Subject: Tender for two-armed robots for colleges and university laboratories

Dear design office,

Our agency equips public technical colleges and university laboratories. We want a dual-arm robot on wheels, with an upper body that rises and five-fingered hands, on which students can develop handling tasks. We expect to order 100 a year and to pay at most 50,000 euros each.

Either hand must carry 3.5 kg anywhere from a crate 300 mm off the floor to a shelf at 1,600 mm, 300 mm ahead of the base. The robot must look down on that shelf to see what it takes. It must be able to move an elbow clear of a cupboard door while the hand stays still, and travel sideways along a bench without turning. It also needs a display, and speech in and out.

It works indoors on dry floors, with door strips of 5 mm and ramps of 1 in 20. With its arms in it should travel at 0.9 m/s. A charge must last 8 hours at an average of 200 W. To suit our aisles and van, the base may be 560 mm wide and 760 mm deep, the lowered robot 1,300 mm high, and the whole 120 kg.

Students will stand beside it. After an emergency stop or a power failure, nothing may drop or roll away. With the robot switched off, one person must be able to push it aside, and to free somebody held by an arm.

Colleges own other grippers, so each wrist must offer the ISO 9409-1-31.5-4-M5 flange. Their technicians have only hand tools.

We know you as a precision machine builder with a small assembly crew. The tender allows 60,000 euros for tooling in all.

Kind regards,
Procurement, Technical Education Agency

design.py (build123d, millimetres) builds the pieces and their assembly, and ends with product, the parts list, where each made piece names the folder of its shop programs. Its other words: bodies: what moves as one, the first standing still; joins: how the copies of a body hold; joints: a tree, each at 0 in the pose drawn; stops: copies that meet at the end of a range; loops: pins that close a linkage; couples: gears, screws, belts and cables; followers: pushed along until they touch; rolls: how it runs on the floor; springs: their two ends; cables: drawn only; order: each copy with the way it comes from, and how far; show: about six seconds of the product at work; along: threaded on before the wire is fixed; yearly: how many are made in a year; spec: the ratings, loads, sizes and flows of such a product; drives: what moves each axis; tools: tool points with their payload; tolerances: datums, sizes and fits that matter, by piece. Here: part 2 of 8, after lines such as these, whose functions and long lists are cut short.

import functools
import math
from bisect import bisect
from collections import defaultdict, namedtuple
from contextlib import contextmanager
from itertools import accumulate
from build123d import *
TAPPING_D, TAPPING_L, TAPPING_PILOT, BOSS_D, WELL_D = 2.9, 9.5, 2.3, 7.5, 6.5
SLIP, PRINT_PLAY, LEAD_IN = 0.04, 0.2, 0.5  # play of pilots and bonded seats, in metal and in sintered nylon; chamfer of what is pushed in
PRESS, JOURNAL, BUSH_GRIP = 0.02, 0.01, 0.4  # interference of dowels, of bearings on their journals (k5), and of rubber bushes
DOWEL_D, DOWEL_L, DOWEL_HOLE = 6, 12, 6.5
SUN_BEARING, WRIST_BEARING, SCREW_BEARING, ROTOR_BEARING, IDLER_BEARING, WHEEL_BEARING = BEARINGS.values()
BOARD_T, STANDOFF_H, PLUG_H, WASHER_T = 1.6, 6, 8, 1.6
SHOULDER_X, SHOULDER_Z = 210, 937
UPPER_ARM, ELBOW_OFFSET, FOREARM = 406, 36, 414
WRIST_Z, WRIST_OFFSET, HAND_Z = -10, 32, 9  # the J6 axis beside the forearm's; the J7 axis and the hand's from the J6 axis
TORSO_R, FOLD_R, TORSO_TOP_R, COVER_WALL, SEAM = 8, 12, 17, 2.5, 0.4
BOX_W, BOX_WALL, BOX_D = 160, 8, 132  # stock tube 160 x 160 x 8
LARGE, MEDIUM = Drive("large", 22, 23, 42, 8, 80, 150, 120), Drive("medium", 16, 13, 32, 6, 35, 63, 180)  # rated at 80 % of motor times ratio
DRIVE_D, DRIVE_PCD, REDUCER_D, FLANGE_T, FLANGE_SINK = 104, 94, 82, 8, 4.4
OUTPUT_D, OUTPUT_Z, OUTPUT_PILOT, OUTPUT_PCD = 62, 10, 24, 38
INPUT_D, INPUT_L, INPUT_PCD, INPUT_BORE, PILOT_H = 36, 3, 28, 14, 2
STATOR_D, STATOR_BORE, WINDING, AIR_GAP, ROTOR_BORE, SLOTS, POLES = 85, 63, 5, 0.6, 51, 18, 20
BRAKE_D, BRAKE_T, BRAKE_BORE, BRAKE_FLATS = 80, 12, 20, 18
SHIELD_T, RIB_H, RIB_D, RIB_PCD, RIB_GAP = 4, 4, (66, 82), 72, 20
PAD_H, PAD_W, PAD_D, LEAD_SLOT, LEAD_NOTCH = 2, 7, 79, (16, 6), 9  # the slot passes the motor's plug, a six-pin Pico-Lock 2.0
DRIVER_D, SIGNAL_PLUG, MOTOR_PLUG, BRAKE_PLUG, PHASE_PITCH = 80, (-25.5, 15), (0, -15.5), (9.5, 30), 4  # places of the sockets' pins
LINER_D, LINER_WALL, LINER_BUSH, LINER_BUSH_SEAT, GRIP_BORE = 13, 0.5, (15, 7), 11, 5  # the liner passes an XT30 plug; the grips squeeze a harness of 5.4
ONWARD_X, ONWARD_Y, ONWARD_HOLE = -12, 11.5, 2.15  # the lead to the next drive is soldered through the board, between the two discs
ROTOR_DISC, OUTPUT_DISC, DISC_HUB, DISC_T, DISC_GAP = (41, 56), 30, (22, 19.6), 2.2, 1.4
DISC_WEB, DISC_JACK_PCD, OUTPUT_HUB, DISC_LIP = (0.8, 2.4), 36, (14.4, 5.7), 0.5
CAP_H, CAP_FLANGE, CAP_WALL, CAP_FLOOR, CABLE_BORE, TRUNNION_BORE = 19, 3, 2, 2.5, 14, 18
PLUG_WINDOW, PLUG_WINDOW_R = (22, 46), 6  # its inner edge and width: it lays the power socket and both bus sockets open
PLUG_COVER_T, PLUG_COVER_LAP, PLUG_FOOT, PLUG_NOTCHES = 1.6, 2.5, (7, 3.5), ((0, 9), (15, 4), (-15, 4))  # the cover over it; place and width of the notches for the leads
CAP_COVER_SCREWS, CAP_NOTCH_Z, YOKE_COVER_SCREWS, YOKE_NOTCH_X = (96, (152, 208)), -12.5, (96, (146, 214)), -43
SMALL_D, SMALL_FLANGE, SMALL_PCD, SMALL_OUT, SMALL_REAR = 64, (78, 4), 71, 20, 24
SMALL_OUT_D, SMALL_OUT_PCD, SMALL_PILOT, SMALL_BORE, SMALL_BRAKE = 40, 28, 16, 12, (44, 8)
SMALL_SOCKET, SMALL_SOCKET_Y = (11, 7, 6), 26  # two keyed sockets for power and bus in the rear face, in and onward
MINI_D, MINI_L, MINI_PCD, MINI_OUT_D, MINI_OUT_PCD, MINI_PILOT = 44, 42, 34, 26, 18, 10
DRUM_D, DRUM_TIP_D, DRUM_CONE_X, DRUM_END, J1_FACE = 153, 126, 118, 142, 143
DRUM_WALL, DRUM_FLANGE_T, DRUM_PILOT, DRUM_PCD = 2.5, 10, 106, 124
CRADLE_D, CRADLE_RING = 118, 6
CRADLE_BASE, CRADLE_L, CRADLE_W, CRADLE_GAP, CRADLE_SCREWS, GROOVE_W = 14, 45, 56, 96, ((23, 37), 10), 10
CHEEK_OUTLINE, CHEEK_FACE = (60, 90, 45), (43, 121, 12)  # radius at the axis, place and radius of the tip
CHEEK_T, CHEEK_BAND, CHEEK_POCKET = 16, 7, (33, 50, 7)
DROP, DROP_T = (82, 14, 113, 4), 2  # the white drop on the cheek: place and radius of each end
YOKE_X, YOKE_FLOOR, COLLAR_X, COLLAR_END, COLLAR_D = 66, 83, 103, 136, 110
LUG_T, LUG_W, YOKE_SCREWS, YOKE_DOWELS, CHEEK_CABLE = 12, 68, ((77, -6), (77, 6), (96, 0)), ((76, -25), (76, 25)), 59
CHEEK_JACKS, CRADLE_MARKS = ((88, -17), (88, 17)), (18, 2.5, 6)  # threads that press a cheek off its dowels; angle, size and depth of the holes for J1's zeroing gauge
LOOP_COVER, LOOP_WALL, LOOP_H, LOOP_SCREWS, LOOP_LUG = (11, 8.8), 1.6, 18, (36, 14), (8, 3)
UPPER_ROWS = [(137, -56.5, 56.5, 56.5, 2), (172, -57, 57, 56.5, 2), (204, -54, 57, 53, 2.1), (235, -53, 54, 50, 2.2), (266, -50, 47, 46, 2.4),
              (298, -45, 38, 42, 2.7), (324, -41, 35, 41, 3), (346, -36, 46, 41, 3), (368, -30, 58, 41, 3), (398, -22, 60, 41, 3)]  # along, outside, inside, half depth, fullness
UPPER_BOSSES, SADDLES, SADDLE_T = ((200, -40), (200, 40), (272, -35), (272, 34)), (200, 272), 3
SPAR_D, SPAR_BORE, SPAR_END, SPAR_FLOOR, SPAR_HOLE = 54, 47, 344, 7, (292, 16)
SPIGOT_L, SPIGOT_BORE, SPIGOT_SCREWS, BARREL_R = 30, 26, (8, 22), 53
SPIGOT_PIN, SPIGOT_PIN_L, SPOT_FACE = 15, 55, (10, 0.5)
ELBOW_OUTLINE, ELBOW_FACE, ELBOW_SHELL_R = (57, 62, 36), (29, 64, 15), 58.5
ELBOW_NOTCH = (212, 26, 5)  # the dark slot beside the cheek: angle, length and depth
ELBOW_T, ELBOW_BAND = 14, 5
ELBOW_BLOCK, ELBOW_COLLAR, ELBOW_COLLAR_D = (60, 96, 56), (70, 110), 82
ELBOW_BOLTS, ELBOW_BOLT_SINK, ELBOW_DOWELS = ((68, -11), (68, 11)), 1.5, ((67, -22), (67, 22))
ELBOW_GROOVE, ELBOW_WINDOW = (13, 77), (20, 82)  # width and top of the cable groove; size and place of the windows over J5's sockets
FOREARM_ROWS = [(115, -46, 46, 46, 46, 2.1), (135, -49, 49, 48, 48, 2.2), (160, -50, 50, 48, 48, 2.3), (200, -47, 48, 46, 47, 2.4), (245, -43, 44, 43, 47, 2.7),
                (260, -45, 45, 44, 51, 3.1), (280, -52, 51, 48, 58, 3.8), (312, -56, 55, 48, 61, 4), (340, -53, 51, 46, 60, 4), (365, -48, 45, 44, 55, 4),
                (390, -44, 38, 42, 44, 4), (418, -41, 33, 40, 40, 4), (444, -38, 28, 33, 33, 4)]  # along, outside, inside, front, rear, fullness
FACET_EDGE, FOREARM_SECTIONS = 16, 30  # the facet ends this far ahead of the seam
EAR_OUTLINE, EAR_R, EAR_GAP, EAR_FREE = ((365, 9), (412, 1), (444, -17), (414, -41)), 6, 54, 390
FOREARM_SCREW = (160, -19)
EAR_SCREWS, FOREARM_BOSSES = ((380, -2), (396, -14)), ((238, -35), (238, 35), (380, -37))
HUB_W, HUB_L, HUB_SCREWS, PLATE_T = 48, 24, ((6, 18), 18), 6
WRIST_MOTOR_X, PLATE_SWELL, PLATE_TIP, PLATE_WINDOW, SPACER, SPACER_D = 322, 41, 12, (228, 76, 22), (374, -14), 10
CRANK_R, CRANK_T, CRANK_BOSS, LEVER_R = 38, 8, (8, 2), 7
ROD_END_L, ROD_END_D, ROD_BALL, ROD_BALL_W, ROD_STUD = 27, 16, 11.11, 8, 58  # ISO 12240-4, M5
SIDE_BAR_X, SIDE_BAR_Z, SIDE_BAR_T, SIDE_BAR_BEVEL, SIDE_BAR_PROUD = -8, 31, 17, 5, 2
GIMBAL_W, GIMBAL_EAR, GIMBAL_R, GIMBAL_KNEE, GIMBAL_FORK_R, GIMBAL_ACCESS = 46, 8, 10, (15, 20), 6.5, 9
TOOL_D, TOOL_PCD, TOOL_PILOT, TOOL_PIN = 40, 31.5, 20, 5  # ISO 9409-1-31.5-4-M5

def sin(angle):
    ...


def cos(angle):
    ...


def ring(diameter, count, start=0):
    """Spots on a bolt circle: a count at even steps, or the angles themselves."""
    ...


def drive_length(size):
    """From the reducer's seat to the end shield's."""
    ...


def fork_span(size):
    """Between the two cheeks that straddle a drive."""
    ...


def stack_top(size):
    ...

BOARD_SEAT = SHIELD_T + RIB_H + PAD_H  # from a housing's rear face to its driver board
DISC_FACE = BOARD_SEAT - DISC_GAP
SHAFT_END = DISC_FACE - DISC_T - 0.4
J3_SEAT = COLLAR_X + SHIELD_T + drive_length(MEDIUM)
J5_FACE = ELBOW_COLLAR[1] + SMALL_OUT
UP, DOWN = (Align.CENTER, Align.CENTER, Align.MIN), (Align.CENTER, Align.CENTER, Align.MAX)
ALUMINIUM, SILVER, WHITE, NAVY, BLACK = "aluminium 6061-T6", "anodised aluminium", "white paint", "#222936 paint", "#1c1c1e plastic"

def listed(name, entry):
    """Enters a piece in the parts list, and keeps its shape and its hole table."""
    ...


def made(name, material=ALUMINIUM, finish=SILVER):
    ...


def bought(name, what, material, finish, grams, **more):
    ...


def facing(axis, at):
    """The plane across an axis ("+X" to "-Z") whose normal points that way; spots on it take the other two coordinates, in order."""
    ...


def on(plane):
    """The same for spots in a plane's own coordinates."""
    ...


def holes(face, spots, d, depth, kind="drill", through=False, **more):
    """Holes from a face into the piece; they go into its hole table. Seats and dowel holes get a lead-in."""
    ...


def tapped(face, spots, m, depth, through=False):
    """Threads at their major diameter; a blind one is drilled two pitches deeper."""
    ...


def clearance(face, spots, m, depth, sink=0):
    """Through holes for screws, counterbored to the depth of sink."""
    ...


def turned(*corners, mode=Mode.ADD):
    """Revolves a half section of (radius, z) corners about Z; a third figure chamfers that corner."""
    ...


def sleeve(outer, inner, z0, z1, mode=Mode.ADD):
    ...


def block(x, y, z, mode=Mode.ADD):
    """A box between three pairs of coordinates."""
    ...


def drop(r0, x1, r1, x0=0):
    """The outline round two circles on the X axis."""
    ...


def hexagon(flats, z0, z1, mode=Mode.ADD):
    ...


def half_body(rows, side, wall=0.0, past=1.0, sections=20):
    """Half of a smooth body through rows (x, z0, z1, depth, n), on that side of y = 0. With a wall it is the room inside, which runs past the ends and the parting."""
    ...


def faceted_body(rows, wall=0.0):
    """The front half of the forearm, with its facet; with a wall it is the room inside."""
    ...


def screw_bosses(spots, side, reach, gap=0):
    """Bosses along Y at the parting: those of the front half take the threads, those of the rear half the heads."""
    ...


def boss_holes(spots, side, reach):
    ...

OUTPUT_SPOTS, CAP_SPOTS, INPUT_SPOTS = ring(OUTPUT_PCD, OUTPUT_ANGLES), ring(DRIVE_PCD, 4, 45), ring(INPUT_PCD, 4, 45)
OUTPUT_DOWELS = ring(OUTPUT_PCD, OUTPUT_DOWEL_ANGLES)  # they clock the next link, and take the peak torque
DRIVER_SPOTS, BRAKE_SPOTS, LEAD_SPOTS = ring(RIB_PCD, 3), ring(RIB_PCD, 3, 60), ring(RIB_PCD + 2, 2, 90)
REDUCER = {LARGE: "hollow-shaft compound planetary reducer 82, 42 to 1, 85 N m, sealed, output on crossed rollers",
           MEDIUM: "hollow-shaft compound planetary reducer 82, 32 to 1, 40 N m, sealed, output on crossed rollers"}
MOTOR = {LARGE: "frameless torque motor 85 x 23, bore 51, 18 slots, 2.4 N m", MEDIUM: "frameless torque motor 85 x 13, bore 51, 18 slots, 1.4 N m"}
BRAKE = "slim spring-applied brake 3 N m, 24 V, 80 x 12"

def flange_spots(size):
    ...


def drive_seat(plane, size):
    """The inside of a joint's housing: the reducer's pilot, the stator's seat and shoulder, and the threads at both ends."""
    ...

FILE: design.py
def reducer_housing(size):
    with BuildPart() as housing:
        turned((INPUT_BORE / 2 + 3, -size.gear), ((REDUCER_D - SLIP) / 2, -size.gear, 1), ((REDUCER_D - SLIP) / 2, 0), (DRIVE_D / 2, 0), (DRIVE_D / 2, FLANGE_T, LEAD_IN),
               (OUTPUT_D / 2 + 0.1, FLANGE_T), (OUTPUT_D / 2 + 0.1, -3.1), (INPUT_BORE / 2 + 3, -3.1))
        clearance(facing("+Z", FLANGE_T), flange_spots(size), 4, FLANGE_T, FLANGE_SINK)
    return housing.part


def reducer_output(size):
    with BuildPart() as output:
        turned(((LINER_D - PRESS) / 2, -3, LEAD_IN), (OUTPUT_D / 2, -3), (OUTPUT_D / 2, OUTPUT_Z, LEAD_IN), ((OUTPUT_PILOT - SLIP) / 2, OUTPUT_Z),
               ((OUTPUT_PILOT - SLIP) / 2, OUTPUT_Z + PILOT_H, LEAD_IN), (LINER_D / 2 - LINER_WALL, OUTPUT_Z + PILOT_H, 1), (LINER_D / 2 - LINER_WALL, OUTPUT_Z), ((LINER_D - PRESS) / 2, OUTPUT_Z))
        tapped(facing("+Z", OUTPUT_Z), OUTPUT_SPOTS, 4, 9)
        holes(facing("+Z", OUTPUT_Z), OUTPUT_DOWELS, DOWEL_D - PRESS, DOWEL_HOLE, "ream")
    return output.part


def reducer_input(size):
    end = -size.gear - INPUT_L - 3
    with BuildPart() as sun:
        turned((INPUT_BORE / 2, -3.5), (INPUT_BORE / 2 + 2.95, -3.5), (INPUT_BORE / 2 + 2.95, -size.gear - 0.2), ((INPUT_D - SLIP) / 2, -size.gear - 0.2),
               ((INPUT_D - SLIP) / 2, end, LEAD_IN), (INPUT_BORE / 2, end))
        tapped(facing("-Z", end), INPUT_SPOTS, 3, INPUT_L + 2.8, through=True)
    return sun.part


def stator_stack(size):
    with BuildPart() as stack:
        turned((STATOR_BORE / 2, 0), (STATOR_D / 2, 0, 0.3), (STATOR_D / 2, -size.stack, 0.3), (STATOR_BORE / 2, -size.stack))
        with PolarLocations(STATOR_BORE / 2, SLOTS):
            Box(2.4, 1.2, size.stack, align=DOWN, mode=Mode.SUBTRACT)  # slot mouths
    return stack.part


def stator_windings(size):
    outer, inner = STATOR_D / 2 - 2, STATOR_BORE / 2 + 1.3
    with BuildPart() as windings:
        for z, way in ((0, 1), (-size.stack, -1)):
            turned((inner, z), (outer, z), (outer, z + way * WINDING, 1.5), (inner, z + way * WINDING, 1.5))
    return windings.part


def rotor_ring(size):
    with BuildPart() as rotor:
        turned((ROTOR_BORE / 2, 2, LEAD_IN), (STATOR_BORE / 2 - AIR_GAP, 2), (STATOR_BORE / 2 - AIR_GAP, -size.stack - 2), (ROTOR_BORE / 2, -size.stack - 2, LEAD_IN))
        with Locations((0, 0, 2)), PolarLocations(STATOR_BORE / 2 - AIR_GAP, POLES):
            Box(5, 0.5, size.stack + 4, align=DOWN, mode=Mode.SUBTRACT)  # between the magnets
    return rotor.part


def rotor_shaft(size):
    """Rotor seat, two flats for the brake's hub, the journal for bearing and encoder disc, and in it the seat of the bush that steadies the liner."""
    front, seat, length = -size.gear - 1, stack_top(size) + 2, drive_length(size)
    end = -length - SHAFT_END
    web, hub_end, journal, fit = -size.gear - INPUT_L - 3, seat - size.stack - 4, PILOT_H - length, (ROTOR_BEARING.bore + JOURNAL) / 2
    with BuildPart() as shaft:
        turned((INPUT_BORE / 2, web), (INPUT_D / 2, web), (INPUT_D / 2, front, LEAD_IN), (ROTOR_BORE / 2 + 2, front, LEAD_IN), (ROTOR_BORE / 2 + 2, seat), ((ROTOR_BORE - SLIP) / 2, seat),
               ((ROTOR_BORE - SLIP) / 2, hub_end, LEAD_IN), ((BRAKE_BORE - SLIP) / 2, hub_end), ((BRAKE_BORE - SLIP) / 2, journal, 0.3), (fit, journal),
               (fit, end, 0.3), (LINER_BUSH[0] / 2, end, 0.2), (LINER_BUSH[0] / 2, end + LINER_BUSH_SEAT), (INPUT_BORE / 2, end + LINER_BUSH_SEAT))
        for side in (1, -1):
            block((side * (BRAKE_FLATS - 3 * SLIP) / 2, side * BRAKE_BORE), (-BRAKE_BORE, BRAKE_BORE), (journal, journal + BRAKE_T + 1), Mode.SUBTRACT)
        clearance(facing("-Z", hub_end), INPUT_SPOTS, 3, web - hub_end, web - hub_end - 5)
    return shaft.part


def cable_liner(size):
    with BuildPart() as liner:
        sleeve(LINER_D, LINER_D - 2 * LINER_WALL, OUTPUT_Z, DISC_LIP - drive_length(size) - DISC_FACE)
    return liner.part


@bought("Large reducer housing", REDUCER[LARGE], "alloy steel", "grey steel", 430)
def make_large_reducer_housing():
    return reducer_housing(LARGE)


@bought("Large reducer output", REDUCER[LARGE], "bearing steel", "bright steel", 230)
def make_large_reducer_output():
    return reducer_output(LARGE)


@bought("Large reducer input", REDUCER[LARGE], "alloy steel", "bright steel", 70)
def make_large_reducer_input():
    return reducer_input(LARGE)


@bought("Large motor stator", MOTOR[LARGE], "laminated silicon steel", "steel", 290)
def make_large_motor_stator():
    return stator_stack(LARGE)


@bought("Large motor windings", MOTOR[LARGE], "copper, potted", "copper", 190)
def make_large_motor_windings():
    return stator_windings(LARGE)


@bought("Large motor rotor", MOTOR[LARGE], "steel ring with neodymium magnets", "nickel", 195)
def make_large_motor_rotor():
    return rotor_ring(LARGE)


@made("Large rotor shaft", "aluminium 7075-T6", "aluminium")
def make_large_rotor_shaft():
    return rotor_shaft(LARGE)


@made("Large cable liner", "stainless steel 304", "stainless steel")
def make_large_cable_liner():
    return cable_liner(LARGE)


@bought("Medium reducer housing", REDUCER[MEDIUM], "alloy steel", "grey steel", 300)
def make_medium_reducer_housing():
    return reducer_housing(MEDIUM)


@bought("Medium reducer output", REDUCER[MEDIUM], "bearing steel", "bright steel", 190)
def make_medium_reducer_output():
    return reducer_output(MEDIUM)


@bought("Medium reducer input", REDUCER[MEDIUM], "alloy steel", "bright steel", 55)
def make_medium_reducer_input():
    return reducer_input(MEDIUM)


@bought("Medium motor stator", MOTOR[MEDIUM], "laminated silicon steel", "steel", 164)
def make_medium_motor_stator():
    return stator_stack(MEDIUM)


@bought("Medium motor windings", MOTOR[MEDIUM], "copper, potted", "copper", 168)
def make_medium_motor_windings():
    return stator_windings(MEDIUM)


@bought("Medium motor rotor", MOTOR[MEDIUM], "steel ring with neodymium magnets", "nickel", 120)
def make_medium_motor_rotor():
    return rotor_ring(MEDIUM)


@made("Medium rotor shaft", "aluminium 7075-T6", "aluminium")
def make_medium_rotor_shaft():
    return rotor_shaft(MEDIUM)


@made("Medium cable liner", "stainless steel 304", "stainless steel")
def make_medium_cable_liner():
    return cable_liner(MEDIUM)


@bought("Brake body", BRAKE, "mild steel S235", "zinc steel", 230)
def make_brake_body():
    """Stands on the end shield's inner face."""
    with BuildPart() as brake:
        sleeve(BRAKE_D, BRAKE_BORE + 7, 0, BRAKE_T)
        sleeve(RIB_D[0] - 6, 0, BRAKE_T - 4.2, BRAKE_T - 1.8, Mode.SUBTRACT)  # room of the disc
        clearance(facing("+Z", BRAKE_T), BRAKE_SPOTS, 3, BRAKE_T, 4.5)
        holes(facing("+Z", BRAKE_T), ring(BRAKE_D - 2, 2, 90), 12, BRAKE_T)  # the leads pass here
    return brake.part


@bought("Brake disc", BRAKE, "steel hub, aluminium disc with linings", "black linings", 25)
def make_brake_disc():
    with BuildPart() as disc:
        sleeve(BRAKE_BORE + 6, 0, 1, BRAKE_T)
        sleeve(RIB_D[0] - 7, 0, BRAKE_T - 4.1, BRAKE_T - 1.9)
        with BuildSketch():
            Circle(BRAKE_BORE / 2)
            Rectangle(BRAKE_FLATS, BRAKE_BORE + 1, mode=Mode.INTERSECT)
        extrude(amount=BRAKE_T, mode=Mode.SUBTRACT)
    return disc.part


@made("End shield", finish="aluminium")
def make_end_shield():
    """z = 0 on the housing's rear face. It carries the rotor's bearing and the brake; its rib centres the cap, and three pads hold the driver board clear of it.
    The reducer holds the rotor endwise, so the seat goes right through: the outer ring finds its place before its bond sets."""
    seat, top = (ROTOR_BEARING.outer + SLIP) / 2, -SHIELD_T - RIB_H
    with BuildPart() as shield:
        turned((seat, PILOT_H, 0.3), (STATOR_D / 2, PILOT_H, LEAD_IN), (STATOR_D / 2, 0), (DRIVE_D / 2, 0, 0.3), (DRIVE_D / 2, -SHIELD_T, 0.3),
               ((RIB_D[1] - SLIP) / 2, -SHIELD_T), ((RIB_D[1] - SLIP) / 2, top, LEAD_IN), (RIB_D[0] / 2, top), (RIB_D[0] / 2, -SHIELD_T), (seat, -SHIELD_T, 0.3))
        with BuildSketch(Plane.XY.offset(top)):
            with PolarLocations(RIB_PCD / 2, len(DRIVER_SPOTS)):
                Rectangle(2 * PAD_W, PAD_W)
            Circle(PAD_D / 2, mode=Mode.INTERSECT)
            Circle(RIB_D[0] / 2, mode=Mode.SUBTRACT)
        extrude(amount=-PAD_H)
        block((-RIB_GAP / 2, RIB_GAP / 2), (-DRIVE_D, DRIVE_D), (top, -SHIELD_T), Mode.SUBTRACT)
        with BuildSketch(Plane.XY.offset(PILOT_H)), Locations(*LEAD_SPOTS):
            SlotOverall(*LEAD_SLOT)
        extrude(amount=-PILOT_H - SHIELD_T, mode=Mode.SUBTRACT)
        tapped(facing("-Z", -BOARD_SEAT), DRIVER_SPOTS, 3, PILOT_H + BOARD_SEAT, through=True)
        tapped(facing("-Z", top), BRAKE_SPOTS, 3, PILOT_H - top, through=True)
        clearance(facing("-Z", -SHIELD_T), CAP_SPOTS, 4, SHIELD_T)
    return shield.part


def plug_window(reach):
    """The opening over a driver board's three sockets, out to that radius."""
    edge, wide = PLUG_WINDOW
    with BuildSketch() as window:
        with Locations((-edge, 0)):
            Rectangle(reach, wide, align=(Align.MAX, Align.CENTER))
        Circle(reach, mode=Mode.INTERSECT)
        fillet(window.vertices(), PLUG_WINDOW_R)
    return window.sketch


@made("Drive cap")
def make_drive_cap():
    """z = 0 on the end shield. Its hollow trunnion carries the idler bearing and lets the cable out."""
    inner, journal, end = RIB_D[1] / 2, (IDLER_BEARING.bore + JOURNAL) / 2, -CAP_H - 1 - IDLER_BEARING.width
    with BuildPart() as cap:
        turned((inner, 0, LEAD_IN), (DRIVE_D / 2, 0, 0.3), (DRIVE_D / 2, -CAP_FLANGE, 0.3), (inner + CAP_WALL, -CAP_FLANGE), (inner + CAP_WALL, -CAP_H, 1), (journal + 1.5, -CAP_H),
               (journal + 1.5, -CAP_H - 1), (journal, -CAP_H - 1), (journal, end, LEAD_IN), (TRUNNION_BORE / 2, end, 1), (TRUNNION_BORE / 2, CAP_FLOOR - CAP_H, 2.5), (inner, CAP_FLOOR - CAP_H))
        clearance(facing("-Z", -CAP_FLANGE), CAP_SPOTS, 4, CAP_FLANGE)
        extrude(Pos(0, 0, -CAP_H) * plug_window(DRIVE_D / 2), amount=CAP_H - RIB_H - 1, mode=Mode.SUBTRACT)
        tapped(facing("-Z", -CAP_FLANGE), ring(*CAP_COVER_SCREWS), 2, CAP_FLANGE, through=True)
    return cap.part


@made("Cap plug cover", "PA12", BLACK)
def make_cap_plug_cover():
    """Shuts the cap's window once the plugs are in; its notches go over their leads."""
    inner, (foot_d, foot_t), feet = RIB_D[1] / 2 + CAP_WALL + PRINT_PLAY, PLUG_FOOT, ring(*CAP_COVER_SCREWS)
    outer, half = inner + PLUG_COVER_T, PLUG_WINDOW[1] / 2 + PLUG_COVER_LAP
    with BuildPart() as cover:
        sleeve(2 * outer, 0, -CAP_H, -CAP_FLANGE)
        block((-DRIVE_D, 0), (-half, half), (-CAP_H, 0), Mode.INTERSECT)
        with Locations(*map(facing("-Z", -CAP_FLANGE), feet)):
            Cylinder(foot_d / 2 + 0.5, foot_t, align=UP)
        sleeve(2 * inner, 0, -CAP_H, 0, Mode.SUBTRACT)
        with BuildSketch(Plane.XY.offset(-CAP_H)):
            add(plug_window(DRIVE_D / 2))
            offset(amount=-PRINT_PLAY)
            Circle(outer, mode=Mode.INTERSECT)
        extrude(amount=PLUG_COVER_T)
        for y, wide in PLUG_NOTCHES:
            block((-DRIVE_D, 0), (y - wide / 2, y + wide / 2), (CAP_NOTCH_Z, 0), Mode.SUBTRACT)
        clearance(facing("-Z", -CAP_FLANGE - foot_t), feet, 2, foot_t)
    return cover.part


@made("Driver board", "FR4", "green")
def make_driver_board():
    with BuildPart() as board:
        with BuildSketch():
            Circle(DRIVER_D / 2)
            Circle(CABLE_BORE / 2, mode=Mode.SUBTRACT)
            with Locations(*ring(DRIVER_D - 3, 2, 90)):
                Circle(LEAD_NOTCH / 2, mode=Mode.SUBTRACT)  # notches for the leads
            with Locations(*DRIVER_SPOTS):
                Circle(1.6, mode=Mode.SUBTRACT)
            with Locations((ONWARD_X, ONWARD_Y), (ONWARD_X, -ONWARD_Y)):
                Circle(ONWARD_HOLE / 2, mode=Mode.SUBTRACT)
        extrude(amount=BOARD_T)
    return board.part


# The two discs lie in one plane, one inside the other, ahead of the driver board, which lifts off without them.
# Their poles are 1.28 wide, so the field of each has died away within 2 mm; the other's track is 5.5 away.
@bought("Rotor encoder disc", "magnetic nonius disc 56, 64 and 63 pole pairs, on a steel hub, for the absolute encoder", "steel with a ferrite rubber track", "black rubber", 32)
def make_rotor_encoder_disc():
    """z = 0 on its track. It is pressed on until its nose meets the bearing's inner ring, which sets it square and at its height; two screws jack it off."""
    (inner, outer), (hub, nose), (thin, thick), bore = ROTOR_DISC, DISC_HUB, DISC_WEB, (ROTOR_BEARING.bore + JOURNAL - PRESS) / 2
    start, back, seat, step = DISC_FACE - SHAFT_END, DISC_FACE - SHIELD_T - 0.6, DISC_FACE + PILOT_H - ROTOR_BEARING.width, OUTPUT_DISC / 2 + 0.5
    with BuildPart() as disc:
        turned((bore, start), (hub / 2, start), (hub / 2, back - thin), (step, back - thin), (step, back - thick), (inner / 2, back - thick), (inner / 2, 0), (outer / 2, 0), (outer / 2, back),
               (nose / 2, back), (nose / 2, seat), (bore, seat, 0.2))
        tapped(facing("-Z", back - thick), ring(DISC_JACK_PCD, 2), 3, thick, through=True)
    return disc.part


@bought("Output encoder disc", "magnetic nonius disc 30, 32 and 31 pole pairs, on a steel hub, for the absolute encoder", "steel with a ferrite rubber track", "black rubber", 7)
def make_output_encoder_disc():
    """z = 0 on its track; the liner's end meets its lip."""
    (hub, length), seat, bore = OUTPUT_HUB, (LINER_D + SLIP / 2) / 2, LINER_D / 2 - LINER_WALL
    with BuildPart() as disc:
        turned((bore, 0, 0.3), (OUTPUT_DISC / 2, 0), (OUTPUT_DISC / 2, DISC_T), (hub / 2, DISC_T), (hub / 2, length), (seat, length, 0.3), (seat, DISC_LIP), (bore, DISC_LIP))
    return disc.part


# ---------------------------------------------------------------- bought actuators
SMALL = "hollow-shaft planetary servo actuator 64, motor 0.32 N m, two stages, 36 to 1, 9 N m, 48 V, with driver, two absolute encoders and crossed roller output"
BRAKED = SMALL.replace("with driver", "with spring-applied brake 0.4 N m on the motor, driver")
MINI = "planetary servo actuator 44, 36 to 1, 6 N m, 48 V, with spring-applied pin brake, driver, two absolute encoders and crossed roller output"
SMALL_SPOTS, SMALL_OUT_SPOTS, MINI_SPOTS, MINI_OUT_SPOTS = ring(SMALL_PCD, 6, 30), ring(SMALL_OUT_PCD, 6, 30), ring(MINI_PCD, 4, 45), ring(MINI_OUT_PCD, 4, 45)


def actuator_case():
    r = (SMALL_D - SLIP) / 2
    with BuildPart() as case:
        turned((SMALL_BORE / 2, -SMALL_REAR, 1), (r, -SMALL_REAR, 2), (r, 0), (SMALL_FLANGE[0] / 2, 0), (SMALL_FLANGE[0] / 2, SMALL_FLANGE[1]), (r - 1, SMALL_FLANGE[1]),
               (r - 1, SMALL_OUT - 1, 2), (SMALL_OUT_D / 2 + 0.1, SMALL_OUT - 1), (SMALL_OUT_D / 2 + 0.1, SMALL_OUT - 12.1), (SMALL_BORE / 2, SMALL_OUT - 12.1))
        clearance(facing("+Z", SMALL_FLANGE[1]), SMALL_SPOTS, 3, SMALL_FLANGE[1])
        with Locations((0, 0, -SMALL_REAR)), GridLocations(1, 2 * SMALL_SOCKET_Y, 1, 2):
            Box(*SMALL_SOCKET, align=UP, mode=Mode.SUBTRACT)
    return case.part


def actuator_output():
    with BuildPart() as output:
        turned((SMALL_BORE / 2, SMALL_OUT - 12), (SMALL_OUT_D / 2, SMALL_OUT - 12), (SMALL_OUT_D / 2, SMALL_OUT, LEAD_IN), ((SMALL_PILOT - SLIP) / 2, SMALL_OUT),
               ((SMALL_PILOT - SLIP) / 2, SMALL_OUT + PILOT_H, LEAD_IN), (SMALL_BORE / 2, SMALL_OUT + PILOT_H, LEAD_IN))
        tapped(facing("+Z", SMALL_OUT), SMALL_OUT_SPOTS, 4, 9)
    return output.part


@bought("Small actuator case", SMALL, "aluminium", "black anodised aluminium", 400)
def make_small_actuator_case():
    return actuator_case()


@bought("Small actuator output", SMALL, "alloy steel", "bright steel", 90)
def make_small_actuator_output():
    return actuator_output()


@bought("Braked actuator case", BRAKED, "aluminium", "black anodised aluminium", 470)
def make_braked_actuator_case():
    with BuildPart() as case:
        add(actuator_case())
        sleeve(SMALL_BRAKE[0], SMALL_BORE, -SMALL_REAR - SMALL_BRAKE[1], 1 - SMALL_REAR)
    return case.part


@bought("Braked actuator output", BRAKED, "alloy steel", "bright steel", 90)
def make_braked_actuator_output():
    return actuator_output()


@bought("Mini actuator case", MINI, "aluminium", "grey anodised aluminium", 220)
def make_mini_actuator_case():
    with BuildPart() as case:
        turned((0, 0), (MINI_D / 2, 0, 1), (MINI_D / 2, MINI_L - 1, 1), (MINI_OUT_D / 2 + 0.1, MINI_L - 1), (MINI_OUT_D / 2 + 0.1, MINI_L - 9.1), (0, MINI_L - 9.1))
        tapped(facing("-Z", 0), MINI_SPOTS, 3, 6.5)
    return case.part


@bought("Mini actuator output", MINI, "alloy steel", "bright steel", 35)
def make_mini_actuator_output():
    with BuildPart() as output:
        turned((0, MINI_L - 9), (MINI_OUT_D / 2, MINI_L - 9), (MINI_OUT_D / 2, MINI_L, LEAD_IN), ((MINI_PILOT - SLIP) / 2, MINI_L),
               ((MINI_PILOT - SLIP) / 2, MINI_L + PILOT_H, LEAD_IN), (0, MINI_L + PILOT_H))
        tapped(facing("+Z", MINI_L), MINI_OUT_SPOTS, 3, 7)
    return output.part


# ================================================================ shoulder
DRUM_SEAT = BOX_W / 2 - J1_FACE + OUTPUT_Z  # the shoulder box's side, in the frame of the J1 drive
DRUM_SPOTS = ring(DRUM_PCD, 8, 22.5)
DRUM_SCREWS = [Plane((DRUM_D / 2 * cos(a), DRUM_D / 2 * sin(a), DRUM_SEAT + DRUM_FLANGE_T / 2), z_dir=(cos(a), sin(a), 0)) for a in (30, 150, 210, 330)]
CRADLE_SPOTS = [(y, z) for z in CRADLE_SCREWS[0] for y in (-CRADLE_SCREWS[1], CRADLE_SCREWS[1])]
LOOP_SPOTS = [(LOOP_SCREWS[0], side * LOOP_SCREWS[1]) for side in (1, -1)]
SHOULDER_SPAN, ELBOW_SPAN = fork_span(LARGE), fork_span(MEDIUM)


@made("Drum housing")
def make_drum_housing():
    """Houses J1, and is flanged to the shoulder box."""
    length, rim = drive_length(LARGE), DRUM_D / 2 - DRUM_WALL - 0.05
    with BuildPart() as housing:
        turned((0, 0), (DRIVE_D / 2, 0, 0.3), (DRIVE_D / 2, DRUM_SEAT + DRUM_FLANGE_T), (rim, DRUM_SEAT + DRUM_FLANGE_T, LEAD_IN), (rim, DRUM_SEAT, 0.3), (DRUM_PILOT / 2 - 0.05, DRUM_SEAT),
               (DRUM_PILOT / 2 - 0.05, DRUM_SEAT - BOX_WALL), (DRIVE_D / 2, DRUM_SEAT - BOX_WALL - 2), (DRIVE_D / 2, -length, 0.3), (0, -length))
        drive_seat(Plane.XY, LARGE)
        clearance(facing("+Z", DRUM_SEAT + DRUM_FLANGE_T), DRUM_SPOTS, 5, DRUM_FLANGE_T)
        for plane in DRUM_SCREWS:
            tapped(on(plane.offset(-DRUM_WALL)), [(0, 0)], 3, 7)
    return housing.part


@made("Drum")
def make_drum():
    cone, end = (x - J1_FACE + OUTPUT_Z for x in (DRUM_CONE_X, DRUM_END))
    outer, tip = DRUM_D / 2, DRUM_TIP_D / 2
    with BuildPart() as drum:
        turned((outer - DRUM_WALL, DRUM_SEAT, LEAD_IN), (outer, DRUM_SEAT), (outer, cone), (tip, end), (DRIVE_D / 2 + 1, end, 0.3), (DRIVE_D / 2 + 1, end - DRUM_WALL),
               (tip - 1.5, end - DRUM_WALL), (outer - DRUM_WALL, cone - 1))
        for plane in DRUM_SCREWS:
            clearance(on(plane), [(0, 0)], 3, DRUM_WALL + 0.5)
    return drum.part


@made("Shoulder cradle")
def make_shoulder_cradle():
    """Sits on the J1 output (z = 0) and holds the J2 housing between two ears; X points to the rear."""
    with BuildPart() as cradle:
        turned((0, 0), (CRADLE_D / 2, 0, LEAD_IN), (CRADLE_D / 2, CRADLE_L), (0, CRADLE_L))
        for side in (1, -1):
            block((side * CRADLE_W / 2, side * CRADLE_D), (-CRADLE_D, CRADLE_D), (CRADLE_RING, CRADLE_L), Mode.SUBTRACT)
        block((-CRADLE_D, CRADLE_D), (-CRADLE_GAP / 2, CRADLE_GAP / 2), (CRADLE_BASE, CRADLE_L), Mode.SUBTRACT)
        block((0, CRADLE_D), (-GROOVE_W / 2, GROOVE_W / 2), (CRADLE_RING, CRADLE_L), Mode.SUBTRACT)  # cable groove
        holes(facing("-Z", 0), [(0, 0)], OUTPUT_PILOT, PILOT_H + 0.5, "bore")
        holes(facing("-Z", 0), [(0, 0)], TRUNNION_BORE, CRADLE_BASE, "bore", through=True)
        holes(facing("-Z", 0), OUTPUT_DOWELS, DOWEL_D + SLIP, DOWEL_HOLE, "ream")
        clearance(facing("+Z", CRADLE_BASE), OUTPUT_SPOTS, 4, CRADLE_BASE, 5)
        for way, y in (("+Y", CRADLE_D / 2), ("-Y", -CRADLE_D / 2)):
            clearance(facing(way, y), CRADLE_SPOTS, 5, (CRADLE_D - CRADLE_GAP) / 2, 5)
        for x, y in ring(CRADLE_D, (180 - CRADLE_MARKS[0], 180 + CRADLE_MARKS[0])):
            holes(on(Plane((x, y, CRADLE_RING / 2), z_dir=(x, y, 0))), [(0, 0)], *CRADLE_MARKS[1:])
    return cradle.part


@made("Shoulder housing")
def make_shoulder_housing():
    """Houses J2; its two flats lie between the cradle's ears."""
    foot, seat = J1_FACE + CRADLE_BASE - SHOULDER_X, SHOULDER_SPAN / 2 - OUTPUT_Z
    with BuildPart() as housing:
        with BuildSketch() as outline:
            Circle(DRIVE_D / 2)
            Rectangle(-foot, CRADLE_GAP - SLIP, align=(Align.MAX, Align.CENTER))
            fillet([v for v in outline.vertices() if foot + 1 < v.X < -1], 12)
            chamfer(outline.vertices().group_by(Axis.X)[0], 2)
        extrude(amount=-drive_length(LARGE))
        drive_seat(Plane.XY, LARGE)
        for way, side in (("+Y", 1), ("-Y", -1)):
            tapped(facing(way, side * (CRADLE_GAP - SLIP) / 2), [(J1_FACE - SHOULDER_X + x, z - seat) for z, x in CRADLE_SPOTS], 5, 12)
    return housing.part


def cheek_blank(outline, face, thick, band):
    """A cheek's plate with its broad bevel of four cones and four flat facets; z = 0 is its inner face."""
    def arc(z, r0, x1, r1, start, end):
        at_tip = cos((start + end) / 2) > (r0 - r1) / x1
        return Edge.make_circle(r1 if at_tip else r0, Plane((x1 * at_tip, 0, z)), start, end)

    a, b = sorted(math.degrees(math.acos((r0 - r1) / x1)) for r0, x1, r1 in (outline, face))
    runs = [(arc(band, *outline, *span), arc(thick, *face, *span)) for span in ((-a, a), (a, b), (b, 360 - b), (-b, -a))]
    cones = [Face.make_surface_from_curves(*run) for run in runs]
    facets = [Face(Wire.make_polygon([low @ 1, high @ 1, next_low @ 0 if low @ 1 != next_low @ 0 else next_high @ 0]))
              for (low, high), (next_low, next_high) in zip(runs, runs[1:] + runs[:1])]
    with BuildPart() as cheek:
        extrude(drop(*outline), amount=band)
        add(Solid(Shell([*cones, *facets, (Pos(0, 0, band) * drop(*outline)).face(), (Pos(0, 0, thick) * drop(*face)).face()])))
    return cheek.part


def shoulder_cheek(hub):
    """What the two cheeks share: the step over the collar, the pocket round the hub, and the fastening under the drop."""
    with BuildPart() as cheek:
        add(cheek_blank(CHEEK_OUTLINE, CHEEK_FACE, CHEEK_T, CHEEK_BAND))
        block((COLLAR_X - 0.5, COLLAR_END), (-COLLAR_D, COLLAR_D), (0, (COLLAR_D - SHOULDER_SPAN) / 2 + 0.5), Mode.SUBTRACT)
        sleeve(2 * CHEEK_POCKET[1], 2 * hub, 0, CHEEK_POCKET[2], Mode.SUBTRACT)
        extrude(Pos(0, 0, CHEEK_T) * drop(*DROP[1:], DROP[0]), amount=-DROP_T, mode=Mode.SUBTRACT)
        clearance(facing("+Z", CHEEK_T - DROP_T), YOKE_SCREWS, 5, CHEEK_T - DROP_T, 7)
        holes(facing("-Z", 0), YOKE_DOWELS, DOWEL_D + SLIP / 2, DOWEL_HOLE, "ream")
        tapped(facing("+Z", CHEEK_T), CHEEK_JACKS, 4, CHEEK_T, through=True)
    return cheek.part


@made("Shoulder output cheek")
def make_shoulder_output_cheek():
    with BuildPart() as cheek:
        add(shoulder_cheek(CHEEK_POCKET[0]))
        holes(facing("-Z", 0), [(0, 0)], OUTPUT_PILOT, PILOT_H + 0.5, "bore")
        holes(facing("-Z", 0), OUTPUT_DOWELS, DOWEL_D + SLIP, DOWEL_HOLE, "ream")
        clearance(facing("+Z", CHEEK_T), OUTPUT_SPOTS, 4, CHEEK_T, CHEEK_T - 9)
    return cheek.part

@made("Shoulder idler cheek")
def make_shoulder_idler_cheek():
    with BuildPart() as cheek:
        add(shoulder_cheek(IDLER_BEARING.outer / 2 + 6))
        holes(facing("-Z", 0), [(0, 0)], IDLER_BEARING.outer + SLIP, IDLER_BEARING.width + 0.3, "bore")
        holes(facing("+Z", CHEEK_T), [(0, 0)], TRUNNION_BORE, CHEEK_T, through=True)
        holes(facing("+Z", CHEEK_T), [(CHEEK_CABLE, 0)], CABLE_BORE, CHEEK_T, through=True)
        tapped(facing("+Z", CHEEK_T), LOOP_SPOTS, 3, 6.5)
    return cheek.part


@made("Loop cover", "PA12", WHITE)
def make_loop_cover():
    """Covers the harness where it loops round the rear cheek of a shoulder or an elbow."""
    near, far = LOOP_COVER
    with BuildPart() as hollow:
        extrude(drop(near - LOOP_WALL, CHEEK_CABLE, far - LOOP_WALL), amount=LOOP_H - LOOP_WALL)
        fillet(hollow.faces().sort_by(Axis.Z)[-1].edges(), 5 - LOOP_WALL)
    with BuildPart() as cover:
        extrude(drop(near, CHEEK_CABLE, far), amount=LOOP_H)
        fillet(cover.faces().sort_by(Axis.Z)[-1].edges(), 5)
        with BuildSketch(), Locations((LOOP_SCREWS[0], 0)):
            SlotCenterToCenter(2 * LOOP_SCREWS[1], LOOP_LUG[0], rotation=90)
        extrude(amount=LOOP_LUG[1])
        add(hollow.part, mode=Mode.SUBTRACT)
        clearance(facing("+Z", LOOP_LUG[1]), LOOP_SPOTS, 3, LOOP_LUG[1])
    return cover.part


@made("Cheek cap", "PA12", WHITE)
def make_cheek_cap():
    with BuildPart() as cap:
        extrude(drop(DROP[1] - 0.3, DROP[2], DROP[3] - 0.3, DROP[0]), amount=DROP_T)
        chamfer(cap.faces().sort_by(Axis.Z)[-1].edges(), 0.4)
    return cap.part


@made("Shoulder yoke")
def make_shoulder_yoke():
    """Joins the two cheeks, and is the cap of J3; z is measured from the J2 axis, Y runs along it."""
    with BuildPart() as yoke:
        with BuildSketch(Plane.XY.offset(YOKE_FLOOR)):
            Circle(COLLAR_D / 2)
            Rectangle(COLLAR_D + 2, SHOULDER_SPAN, mode=Mode.INTERSECT)
        extrude(amount=COLLAR_X - YOKE_FLOOR)
        for way, side in (("+Y", 1), ("-Y", -1)):
            face = side * SHOULDER_SPAN / 2
            block((-LUG_W / 2, LUG_W / 2), (face, face - side * LUG_T), (YOKE_X, YOKE_FLOOR))
            tapped(facing(way, face), [(x, z) for z, x in YOKE_SCREWS], 5, LUG_T + 1, through=True)
            holes(facing(way, face), [(x, z) for z, x in YOKE_DOWELS], DOWEL_D - PRESS, LUG_T, "ream", through=True)
        holes(facing("+Z", COLLAR_X), [(0, 0)], RIB_D[1], CAP_H - CAP_FLOOR, "bore")
        extrude(Pos(0, 0, YOKE_FLOOR) * plug_window(DRIVE_D / 2), amount=COLLAR_X - YOKE_FLOOR - RIB_H - 1, mode=Mode.SUBTRACT)
        clearance(facing("-Z", YOKE_FLOOR), CAP_SPOTS, 4, COLLAR_X - YOKE_FLOOR, COLLAR_X - YOKE_FLOOR - 7)
        tapped(facing("-Z", YOKE_FLOOR), ring(*YOKE_COVER_SCREWS), 2, 5.5)
    return yoke.part


@made("Yoke plug cover", "PA12", WHITE)
def make_yoke_plug_cover():
    """Shuts the yoke's window (z = 0) once the plugs are in."""
    feet = ring(*YOKE_COVER_SCREWS)
    with BuildPart() as cover:
        with BuildSketch():
            add(plug_window(DRIVE_D / 2))
            offset(amount=PLUG_COVER_LAP)
            with Locations(*feet):
                Circle(PLUG_FOOT[0] / 2)
        extrude(amount=-PLUG_COVER_T)
        for y, wide in PLUG_NOTCHES:
            block((-DRIVE_D, YOKE_NOTCH_X), (y - wide / 2, y + wide / 2), (-PLUG_COVER_T, 0), Mode.SUBTRACT)
        clearance(facing("-Z", -PLUG_COVER_T), feet, 2, PLUG_COVER_T)
    return cover.part


@made("Twist housing")
def make_twist_housing():
    """Houses J3; its rear end is the bright collar, and hides the end shield."""
    length, step = drive_length(MEDIUM), COLLAR_END - J3_SEAT
    with BuildPart() as housing:
        turned((0, 0), (DRIVE_D / 2, 0, 0.3), (DRIVE_D / 2, step), (COLLAR_D / 2, step, LEAD_IN), (COLLAR_D / 2, 0.3 - length - SHIELD_T, 0.3), (DRIVE_D / 2 + 0.25, 0.3 - length - SHIELD_T),
               (DRIVE_D / 2 + 0.25, -length), (0, -length))
        drive_seat(Plane.XY, MEDIUM)
    return housing.part


# ================================================================ upper arm and elbow
SPAR_X = J3_SEAT + OUTPUT_Z
ELBOW_DRIVE = Plane((0, ELBOW_SPAN / 2 - OUTPUT_Z, 0), x_dir=(cos(30), 0, sin(30)), z_dir=(0, 1, 0))  # its cable slot looks at the spar
TONGUE_W = 2 * (drive_length(MEDIUM) - ELBOW_DRIVE.origin.Y)  # flush with the barrel's front face


@made("Upper arm spar")
def make_upper_arm_spar():
    """z = 0 on the J3 output; Y runs front to rear."""
    length = SPAR_END - SPAR_X
    with BuildPart() as spar:
        turned((CABLE_BORE / 2, PILOT_H + 0.5), (OUTPUT_PILOT / 2, PILOT_H + 0.5), (OUTPUT_PILOT / 2, 0, 0.3), (SPAR_D / 2, 0, LEAD_IN), (SPAR_D / 2, length, 0.3),
               (SPAR_BORE / 2, length, LEAD_IN), (SPAR_BORE / 2, SPAR_FLOOR), (CABLE_BORE / 2, SPAR_FLOOR))
        clearance(facing("-Z", 0), OUTPUT_SPOTS, 4, SPAR_FLOOR)
        holes(facing("-Z", 0), OUTPUT_DOWELS, DOWEL_D + SLIP, SPAR_FLOOR, "ream", through=True)
        for way, side in (("+X", 1), ("-X", -1)):
            clearance(facing(way, side * SPAR_D / 2), [(0, length - z) for z in SPIGOT_SCREWS], 5, 4.5)
            holes(facing(way, side * SPAR_D / 2), [(0, length - z) for z in SPIGOT_SCREWS], *SPOT_FACE, "counterbore")
        for way, side in (("+Y", 1), ("-Y", -1)):
            holes(facing(way, side * SPAR_D / 2), [(0, SPAR_HOLE[0] - SPAR_X)], SPAR_HOLE[1], 6, through=True)
        holes(facing("+Y", SPAR_D / 2), [(0, length - SPIGOT_PIN)], DOWEL_D - PRESS, SPAR_D, "ream", through=True)  # reamed with the elbow housing screwed in; they stay a pair
    return spar.part


@made("Elbow housing left")
def make_elbow_housing_left():
    """Houses J4, on whose axis its origin lies; a tongue carries the spigot for the spar."""
    shoulder, seat, half = SPAR_END - UPPER_ARM, ELBOW_DRIVE.origin.Y, SPAR_BORE / 2 + 1
    with BuildPart() as housing:
        with BuildSketch(Plane.XZ.offset(-seat)) as tongue:
            Polygon((shoulder, half - ELBOW_OFFSET), (shoulder, -half - ELBOW_OFFSET), (shoulder + 10, -half - ELBOW_OFFSET), (0, -ELBOW_OFFSET), (0, 0), (shoulder + 24, half - ELBOW_OFFSET + 12), align=None)
            Circle(BARREL_R)
            fillet([v for v in tongue.vertices() if v.X < -10 and abs(math.hypot(v.X, v.Y) - BARREL_R) < 0.01], 9)
        extrude(amount=drive_length(MEDIUM))
        with BuildSketch(Plane.XZ.offset(-seat)):  # only the barrel has the full length
            Rectangle(4 * BARREL_R, 4 * BARREL_R)
            Circle(BARREL_R, mode=Mode.SUBTRACT)
        extrude(amount=seat - TONGUE_W / 2, mode=Mode.SUBTRACT)
        with BuildSketch(Plane((shoulder, 0, -ELBOW_OFFSET), x_dir=(0, 1, 0), z_dir=(-1, 0, 0))):
            Circle((SPAR_BORE - SLIP) / 2)
            Rectangle(TONGUE_W, SPAR_D, mode=Mode.INTERSECT)
        extrude(amount=SPIGOT_L)
        holes(facing("+Y", TONGUE_W / 2), [(shoulder - SPIGOT_PIN, -ELBOW_OFFSET)], DOWEL_D - PRESS, TONGUE_W, "ream", through=True)  # a cross pin takes the torque of J3
        drive_seat(ELBOW_DRIVE, MEDIUM)
        holes(facing("-X", shoulder - SPIGOT_L), [(0, -ELBOW_OFFSET)], SPIGOT_BORE, SPIGOT_L, "pocket")
        for way, side in (("+Z", 1), ("-Z", -1)):
            tapped(facing(way, side * SPAR_BORE / 2 - ELBOW_OFFSET), [(shoulder - x, 0) for x in SPIGOT_SCREWS], 5, (SPAR_BORE - SPIGOT_BORE) / 2 + 0.5, through=True)
    return housing.part


def upper_arm_shell(side):
    """The two halves are screwed together from the rear across the open seam, and so clamp the spar in two saddles."""
    rows, reach = tuple(UPPER_ROWS), COLLAR_D / 2 + 5
    with BuildPart() as ribs:
        screw_bosses(UPPER_BOSSES, side, reach, SEAM)
        for x in SADDLES:
            block((x - SADDLE_T / 2, x + SADDLE_T / 2), (side * SEAM / 2, side * reach), (-reach, reach))
        add(half_body(rows, side, COVER_WALL / 2), mode=Mode.INTERSECT)
        Cylinder(SPAR_D / 2, 2 * UPPER_ARM, rotation=(0, 90, 0), mode=Mode.SUBTRACT)
    with BuildPart() as shell:
        add(half_body(rows, side))
        add(half_body(rows, side, COVER_WALL), mode=Mode.SUBTRACT)
        add(ribs.part)
        boss_holes(UPPER_BOSSES, side, reach)
        with BuildSketch(Plane.XZ):
            with Locations((UPPER_ARM, ELBOW_OFFSET)):
                Circle(ELBOW_SHELL_R)
                with PolarLocations(ELBOW_SHELL_R, 1, ELBOW_NOTCH[0]):
                    RectangleRounded(2 * ELBOW_NOTCH[2], ELBOW_NOTCH[1], 2)
            with Locations((UPPER_ARM - 22, 0)):
                Rectangle(COLLAR_D, 2 * COLLAR_D, align=(Align.MIN, Align.CENTER))
        extrude(amount=reach, both=True, mode=Mode.SUBTRACT)
    return shell.part


def elbow_cheek():
    with BuildPart() as cheek:
        add(cheek_blank(ELBOW_OUTLINE, ELBOW_FACE, ELBOW_T, ELBOW_BAND))
        holes(facing("-Z", 0), ELBOW_DOWELS, DOWEL_D + SLIP / 2, DOWEL_HOLE, "ream")
    return cheek.part


@made("Elbow output cheek")
def make_elbow_output_cheek():
    with BuildPart() as cheek:
        add(elbow_cheek())
        holes(facing("-Z", 0), [(0, 0)], OUTPUT_PILOT, PILOT_H + 0.5, "bore")
        clearance(facing("+Z", ELBOW_T), OUTPUT_SPOTS, 4, ELBOW_T, ELBOW_T - 9)
        holes(facing("-Z", 0), OUTPUT_DOWELS, DOWEL_D + SLIP, DOWEL_HOLE, "ream")
        clearance(facing("+Z", ELBOW_T), ELBOW_BOLTS, 5, ELBOW_T, ELBOW_BOLT_SINK)
        holes(facing("+Z", ELBOW_T), [(0, 0), (CHEEK_CABLE, 0)], CABLE_BORE, ELBOW_T, through=True)
        tapped(facing("+Z", ELBOW_T), LOOP_SPOTS, 3, 6.5)
    return cheek.part


@made("Elbow idler cheek")
def make_elbow_idler_cheek():
    with BuildPart() as cheek:
        add(elbow_cheek())
        holes(facing("-Z", 0), [(0, 0)], IDLER_BEARING.outer + SLIP, IDLER_BEARING.width + 0.3, "bore")
        tapped(facing("-Z", 0), ELBOW_BOLTS, 5, 9)
    return cheek.part


@made("Elbow yoke")
def make_elbow_yoke():
    """Joins the elbow's cheeks, and houses J5; z is measured from the J4 axis, Y runs along it."""
    (z0, z1, width), (collar, seat) = ELBOW_BLOCK, ELBOW_COLLAR
    with BuildPart() as yoke:
        block((-width / 2, width / 2), (-ELBOW_SPAN / 2, ELBOW_SPAN / 2), (z0, z1))
        sleeve(ELBOW_COLLAR_D, 0, collar, seat)
        fillet([e for e in yoke.edges().filter_by(Axis.Z) if abs(math.hypot(e.center().X, e.center().Y) - ELBOW_COLLAR_D / 2) < 0.01 and abs(e.center().Y) > 1], 9)
        block((-ELBOW_GROOVE[0] / 2, ELBOW_GROOVE[0] / 2), (-ELBOW_SPAN, ELBOW_SPAN), (z0, ELBOW_GROOVE[1]), Mode.SUBTRACT)  # the cable groove opens into pocket and windows
        holes(facing("+Z", seat), [(0, 0)], SMALL_D, SMALL_REAR + 2, "bore")
        holes(facing("+Z", seat - SMALL_REAR - 2), [(0, 0)], SMALL_BRAKE[0] + 2, SMALL_BRAKE[1], "pocket")
        tapped(facing("+Z", seat), SMALL_SPOTS, 3, 8)
        for way, side in (("+Y", 1), ("-Y", -1)):
            holes(facing(way, side * ELBOW_SPAN / 2), [(0, ELBOW_WINDOW[1])], ELBOW_WINDOW[0], (ELBOW_SPAN - SMALL_BRAKE[0]) / 2 + 2, "pocket")
            clearance(facing(way, side * ELBOW_SPAN / 2), [(x, z) for z, x in ELBOW_BOLTS], 5, ELBOW_SPAN / 2)  # drilled from both sides
            holes(facing(way, side * ELBOW_SPAN / 2), [(x, z) for z, x in ELBOW_DOWELS], DOWEL_D - PRESS, DOWEL_HOLE + 1, "ream")
    return yoke.part


# ================================================================ forearm and wrist
PLATE_SPOTS = [(J5_FACE + x, side * HUB_SCREWS[1]) for x in HUB_SCREWS[0] for side in (-1, 1)]
PLATE_Y = HUB_W / 2
ROD_Y = PLATE_Y - SMALL_OUT - CRANK_T - CRANK_BOSS[1] - ROD_BALL_W / 2
ROD_L, ROD_SLANT = math.hypot(FOREARM - WRIST_MOTOR_X, WRIST_Z), math.degrees(math.atan2(WRIST_Z, FOREARM - WRIST_MOTOR_X))
LEVER_AT, = ring(2 * CRANK_R, [90 + ROD_SLANT])  # crank and lever stand square to the rod when the wrist is straight
SIDE_BAR_TOP, YOKE_SEAT = SIDE_BAR_Z + SIDE_BAR_T, SIDE_BAR_Z - MINI_L - HAND_Z  # the latter from the hand's axis
TOOL_SPOTS = ring(TOOL_PCD, 4, 45)


@made("Forearm hub")
def make_forearm_hub():
    with BuildPart() as hub:
        with BuildSketch():
            RectangleRounded(HUB_W, HUB_W, 2)
        extrude(amount=HUB_L)
        holes(facing("-Z", 0), [(0, 0)], SMALL_PILOT, HUB_L, "bore", through=True)
        clearance(facing("+Z", HUB_L), SMALL_OUT_SPOTS, 4, HUB_L, HUB_L - 9)
        for way, side in (("+Y", 1), ("-Y", -1)):
            tapped(facing(way, side * PLATE_Y), [(x, z - J5_FACE) for z, x in PLATE_SPOTS], 4, 9.5)
    return hub.part


def forearm_plate(side, swell=0):
    """z = 0 is the inner face, X is measured from the elbow; side is -1 at the front and 1 at the rear. With a swell it carries the J6 actuator."""
    seen = lambda spots: [(x, -side * z) for x, z in spots]
    with BuildPart() as plate:
        with BuildSketch() as outline:
            Polygon((J5_FACE, -PLATE_Y), (WRIST_MOTOR_X, -PLATE_Y), (WRIST_MOTOR_X, PLATE_Y), (J5_FACE, PLATE_Y), align=None)
            with Locations((WRIST_MOTOR_X, 0)):
                add(drop(PLATE_Y, ROD_L, PLATE_TIP), rotation=-side * ROD_SLANT)
            fillet(outline.vertices().group_by(Axis.X)[0], 2)
            if swell:
                with Locations((WRIST_MOTOR_X, 0)):
                    Circle(swell)
                fillet([v for v in outline.vertices() if abs(math.hypot(v.X - WRIST_MOTOR_X, v.Y) - swell) < 0.01], 12)
            with Locations((PLATE_WINDOW[0], 0)):
                SlotOverall(*PLATE_WINDOW[1:], mode=Mode.SUBTRACT)
            with Locations((WRIST_MOTOR_X, 0)):
                Circle(SMALL_D / 2 + 0.2 if swell else PLATE_WINDOW[2] / 2, mode=Mode.SUBTRACT)
        extrude(amount=PLATE_T)
        inside = facing("-Z", 0)
        holes(inside, seen([(FOREARM, WRIST_Z)]), WRIST_BEARING.outer + SLIP, WRIST_BEARING.width, "bore")
        holes(inside, seen([(FOREARM, WRIST_Z)]), WRIST_BEARING.outer - 3, PLATE_T, through=True)
        clearance(inside, seen([*PLATE_SPOTS, SPACER]), 4, PLATE_T)
        tapped(inside, seen([FOREARM_SCREW]), 3, PLATE_T, through=True)
        if swell:
            tapped(inside, seen(EAR_SCREWS) + [(WRIST_MOTOR_X + x, y) for x, y in SMALL_SPOTS], 3, PLATE_T, through=True)
    return plate.part


@made("Forearm front plate left")
def make_forearm_front_plate_left():
    return forearm_plate(-1)


@made("Forearm rear plate left")
def make_forearm_rear_plate_left():
    return forearm_plate(1, PLATE_SWELL)


def post(d, length, m):
    """A round spacer, tapped at both ends."""
    with BuildPart() as spacer:
        turned((0, 0), (d / 2, 0, LEAD_IN), (d / 2, length, LEAD_IN), (0, length))
        tapped(facing("-Z", 0), [(0, 0)], m, 2.5 * m)
        tapped(facing("+Z", length), [(0, 0)], m, 2.5 * m)
    return spacer.part


@made("Forearm spacer", finish="aluminium")
def make_forearm_spacer():
    return post(SPACER_D, HUB_W, 4)


def forearm_shell(side):
    """Each half is screwed to its plate and to the other half, and ends in an ear over the wrist's bearing. The front half has the facet; its ear only rests on the plate."""
    rows, reach = tuple((x, z0, z1, front if side < 0 else rear, n) for x, z0, z1, front, rear, n in FOREARM_ROWS), 66
    plate, outward = side * (PLATE_Y + PLATE_T), "+Y" if side > 0 else "-Y"
    body = functools.partial(faceted_body, rows) if side < 0 else functools.partial(half_body, rows, side, sections=FOREARM_SECTIONS)
    with BuildPart() as bosses:
        screw_bosses(FOREARM_BOSSES, side, reach)
        with Locations(*map(facing(outward, plate), [FOREARM_SCREW, *EAR_SCREWS])):
            Cylinder(WELL_D / 2 + 2, reach, align=UP)
        add(body(COVER_WALL / 2), mode=Mode.INTERSECT)
    with BuildPart() as shell:
        add(body())
        add(body(COVER_WALL), mode=Mode.SUBTRACT)
        add(bosses.part)
        boss_holes(FOREARM_BOSSES, side, reach)
        clearance(facing(outward, side * reach), [FOREARM_SCREW, *EAR_SCREWS * (side > 0)], 3, reach - abs(plate), reach - abs(plate) - 5)
        with BuildSketch(Plane.XZ) as beyond:
            Polygon(*EAR_OUTLINE, (EAR_OUTLINE[-1][0], -reach), (FOREARM + reach, -reach), (FOREARM + reach, reach), (EAR_OUTLINE[0][0], reach), align=None)
            fillet([v for v in beyond.vertices() if any(math.dist((v.X, v.Y), corner) < 0.01 for corner in EAR_OUTLINE[:3])], EAR_R)
        extrude(amount=reach, both=True, mode=Mode.SUBTRACT)
        block((EAR_FREE, FOREARM + reach), (-EAR_GAP / 2, EAR_GAP / 2), (-reach, reach), Mode.SUBTRACT)
    return shell.part


@made("Wrist crank")
def make_wrist_crank():
    with BuildPart() as crank:
        extrude(drop(SMALL_OUT_D / 2, CRANK_R, LEVER_R), amount=CRANK_T)
        with Locations((CRANK_R, 0, CRANK_T)):
            Cylinder(CRANK_BOSS[0] / 2, CRANK_BOSS[1], align=UP)
        holes(facing("-Z", 0), [(0, 0)], SMALL_PILOT, CRANK_T, "bore", through=True)
        clearance(facing("+Z", CRANK_T), SMALL_OUT_SPOTS, 4, CRANK_T, FLANGE_SINK)
        tapped(facing("+Z", CRANK_T + CRANK_BOSS[1]), [(CRANK_R, 0)], 5, CRANK_T + CRANK_BOSS[1], through=True)
    return crank.part


ROD_END = "female rod end M5, right-hand, bore 5, 5.3 kN"


@bought("Rod end body", ROD_END, "zinc steel", "zinc steel", 12.2)
def make_rod_end_body():
    with BuildPart() as eye:
        Cylinder(ROD_END_D / 2, ROD_BALL_W - 2, rotation=(90, 0, 0))
        turned((0, -ROD_END_L), (4.5, -ROD_END_L), (4.5, -10), (3, -6.5), (0, -6.5))
        hexagon(9, -ROD_END_L, 4 - ROD_END_L)
        Sphere(ROD_BALL / 2 + 0.03, mode=Mode.SUBTRACT)
        tapped(facing("-Z", -ROD_END_L), [(0, 0)], 5, 11)
    return eye.part


@bought("Rod end ball", ROD_END, "bearing steel", "chrome", 3.8)
def make_rod_end_ball():
    with BuildPart() as ball:
        Sphere(ROD_BALL / 2)
        Box(ROD_BALL + 1, ROD_BALL_W, ROD_BALL + 1, mode=Mode.INTERSECT)
        Cylinder(2.5, ROD_BALL_W, rotation=(90, 0, 0), mode=Mode.SUBTRACT)
    return ball.part


@listed("Wrist rod", {"bought": f"ROD M5x{ROD_STUD}"})
def make_wrist_rod():
    with BuildPart() as rod:
        turned((0, 0), (2.5, 0, LEAD_IN), (2.5, -ROD_STUD, LEAD_IN), (0, -ROD_STUD))
    return rod.part


@made("Wrist gimbal left")
def make_wrist_gimbal_left():
    """The side bar, under which the J7 actuator hangs, on two ears that turn about Y between the forearm's plates. The rod takes hold in the bar's forked end."""
    half, ear, (knee, _) = GIMBAL_W / 2, GIMBAL_W / 2 - SIDE_BAR_PROUD, GIMBAL_KNEE
    with BuildPart() as gimbal:
        with BuildSketch(Plane.XY.offset(SIDE_BAR_Z)):
            with Locations((WRIST_OFFSET, 0)):
                Rectangle(WRIST_OFFSET - SIDE_BAR_X, GIMBAL_W, align=(Align.MAX, Align.CENTER))
                Circle(half)
        extrude(amount=SIDE_BAR_T)
        chamfer(gimbal.faces().sort_by(Axis.Z)[-1].edges(), SIDE_BAR_BEVEL)
        with BuildSketch(Plane.XZ):
            Polygon((-GIMBAL_R, 0), (GIMBAL_R, 0), GIMBAL_KNEE, (knee, SIDE_BAR_Z), (SIDE_BAR_X, SIDE_BAR_Z), align=None)
            Circle(GIMBAL_R)
        extrude(amount=ear, both=True)
        with BuildSketch(), Locations((knee + LEAD_IN, 0)):
            RectangleRounded(GIMBAL_W, GIMBAL_W - 2 * GIMBAL_EAR, GIMBAL_FORK_R, align=(Align.MAX, Align.CENTER))
        extrude(amount=SIDE_BAR_TOP, mode=Mode.SUBTRACT)
        block((-GIMBAL_R, knee), (GIMBAL_EAR - half, half - GIMBAL_EAR), (-GIMBAL_R, SIDE_BAR_Z), Mode.SUBTRACT)
        for way, side in (("+Y", 1), ("-Y", -1)):
            with Locations(facing(way, side * ear)((0, 0))):
                Cylinder(WRIST_BEARING.bore / 2 + 1.2, PLATE_Y - ear, align=UP)  # bears on the inner ring
            holes(facing(way, side * PLATE_Y), [(0, 0)], WRIST_BEARING.bore - PRESS, HUB_W if side < 0 else LEAD_IN, "ream", through=True)  # reamed through both ears
        tapped(facing("-Y", -half), [LEVER_AT], 5, GIMBAL_EAR, through=True)
        holes(facing("+Y", half), [LEVER_AT], GIMBAL_ACCESS, GIMBAL_EAR, through=True)  # the rod's screw goes in here
        clearance(facing("+Z", SIDE_BAR_TOP), [(WRIST_OFFSET + x, y) for x, y in MINI_SPOTS], 3, SIDE_BAR_T, SIDE_BAR_T - 11)
    return gimbal.part
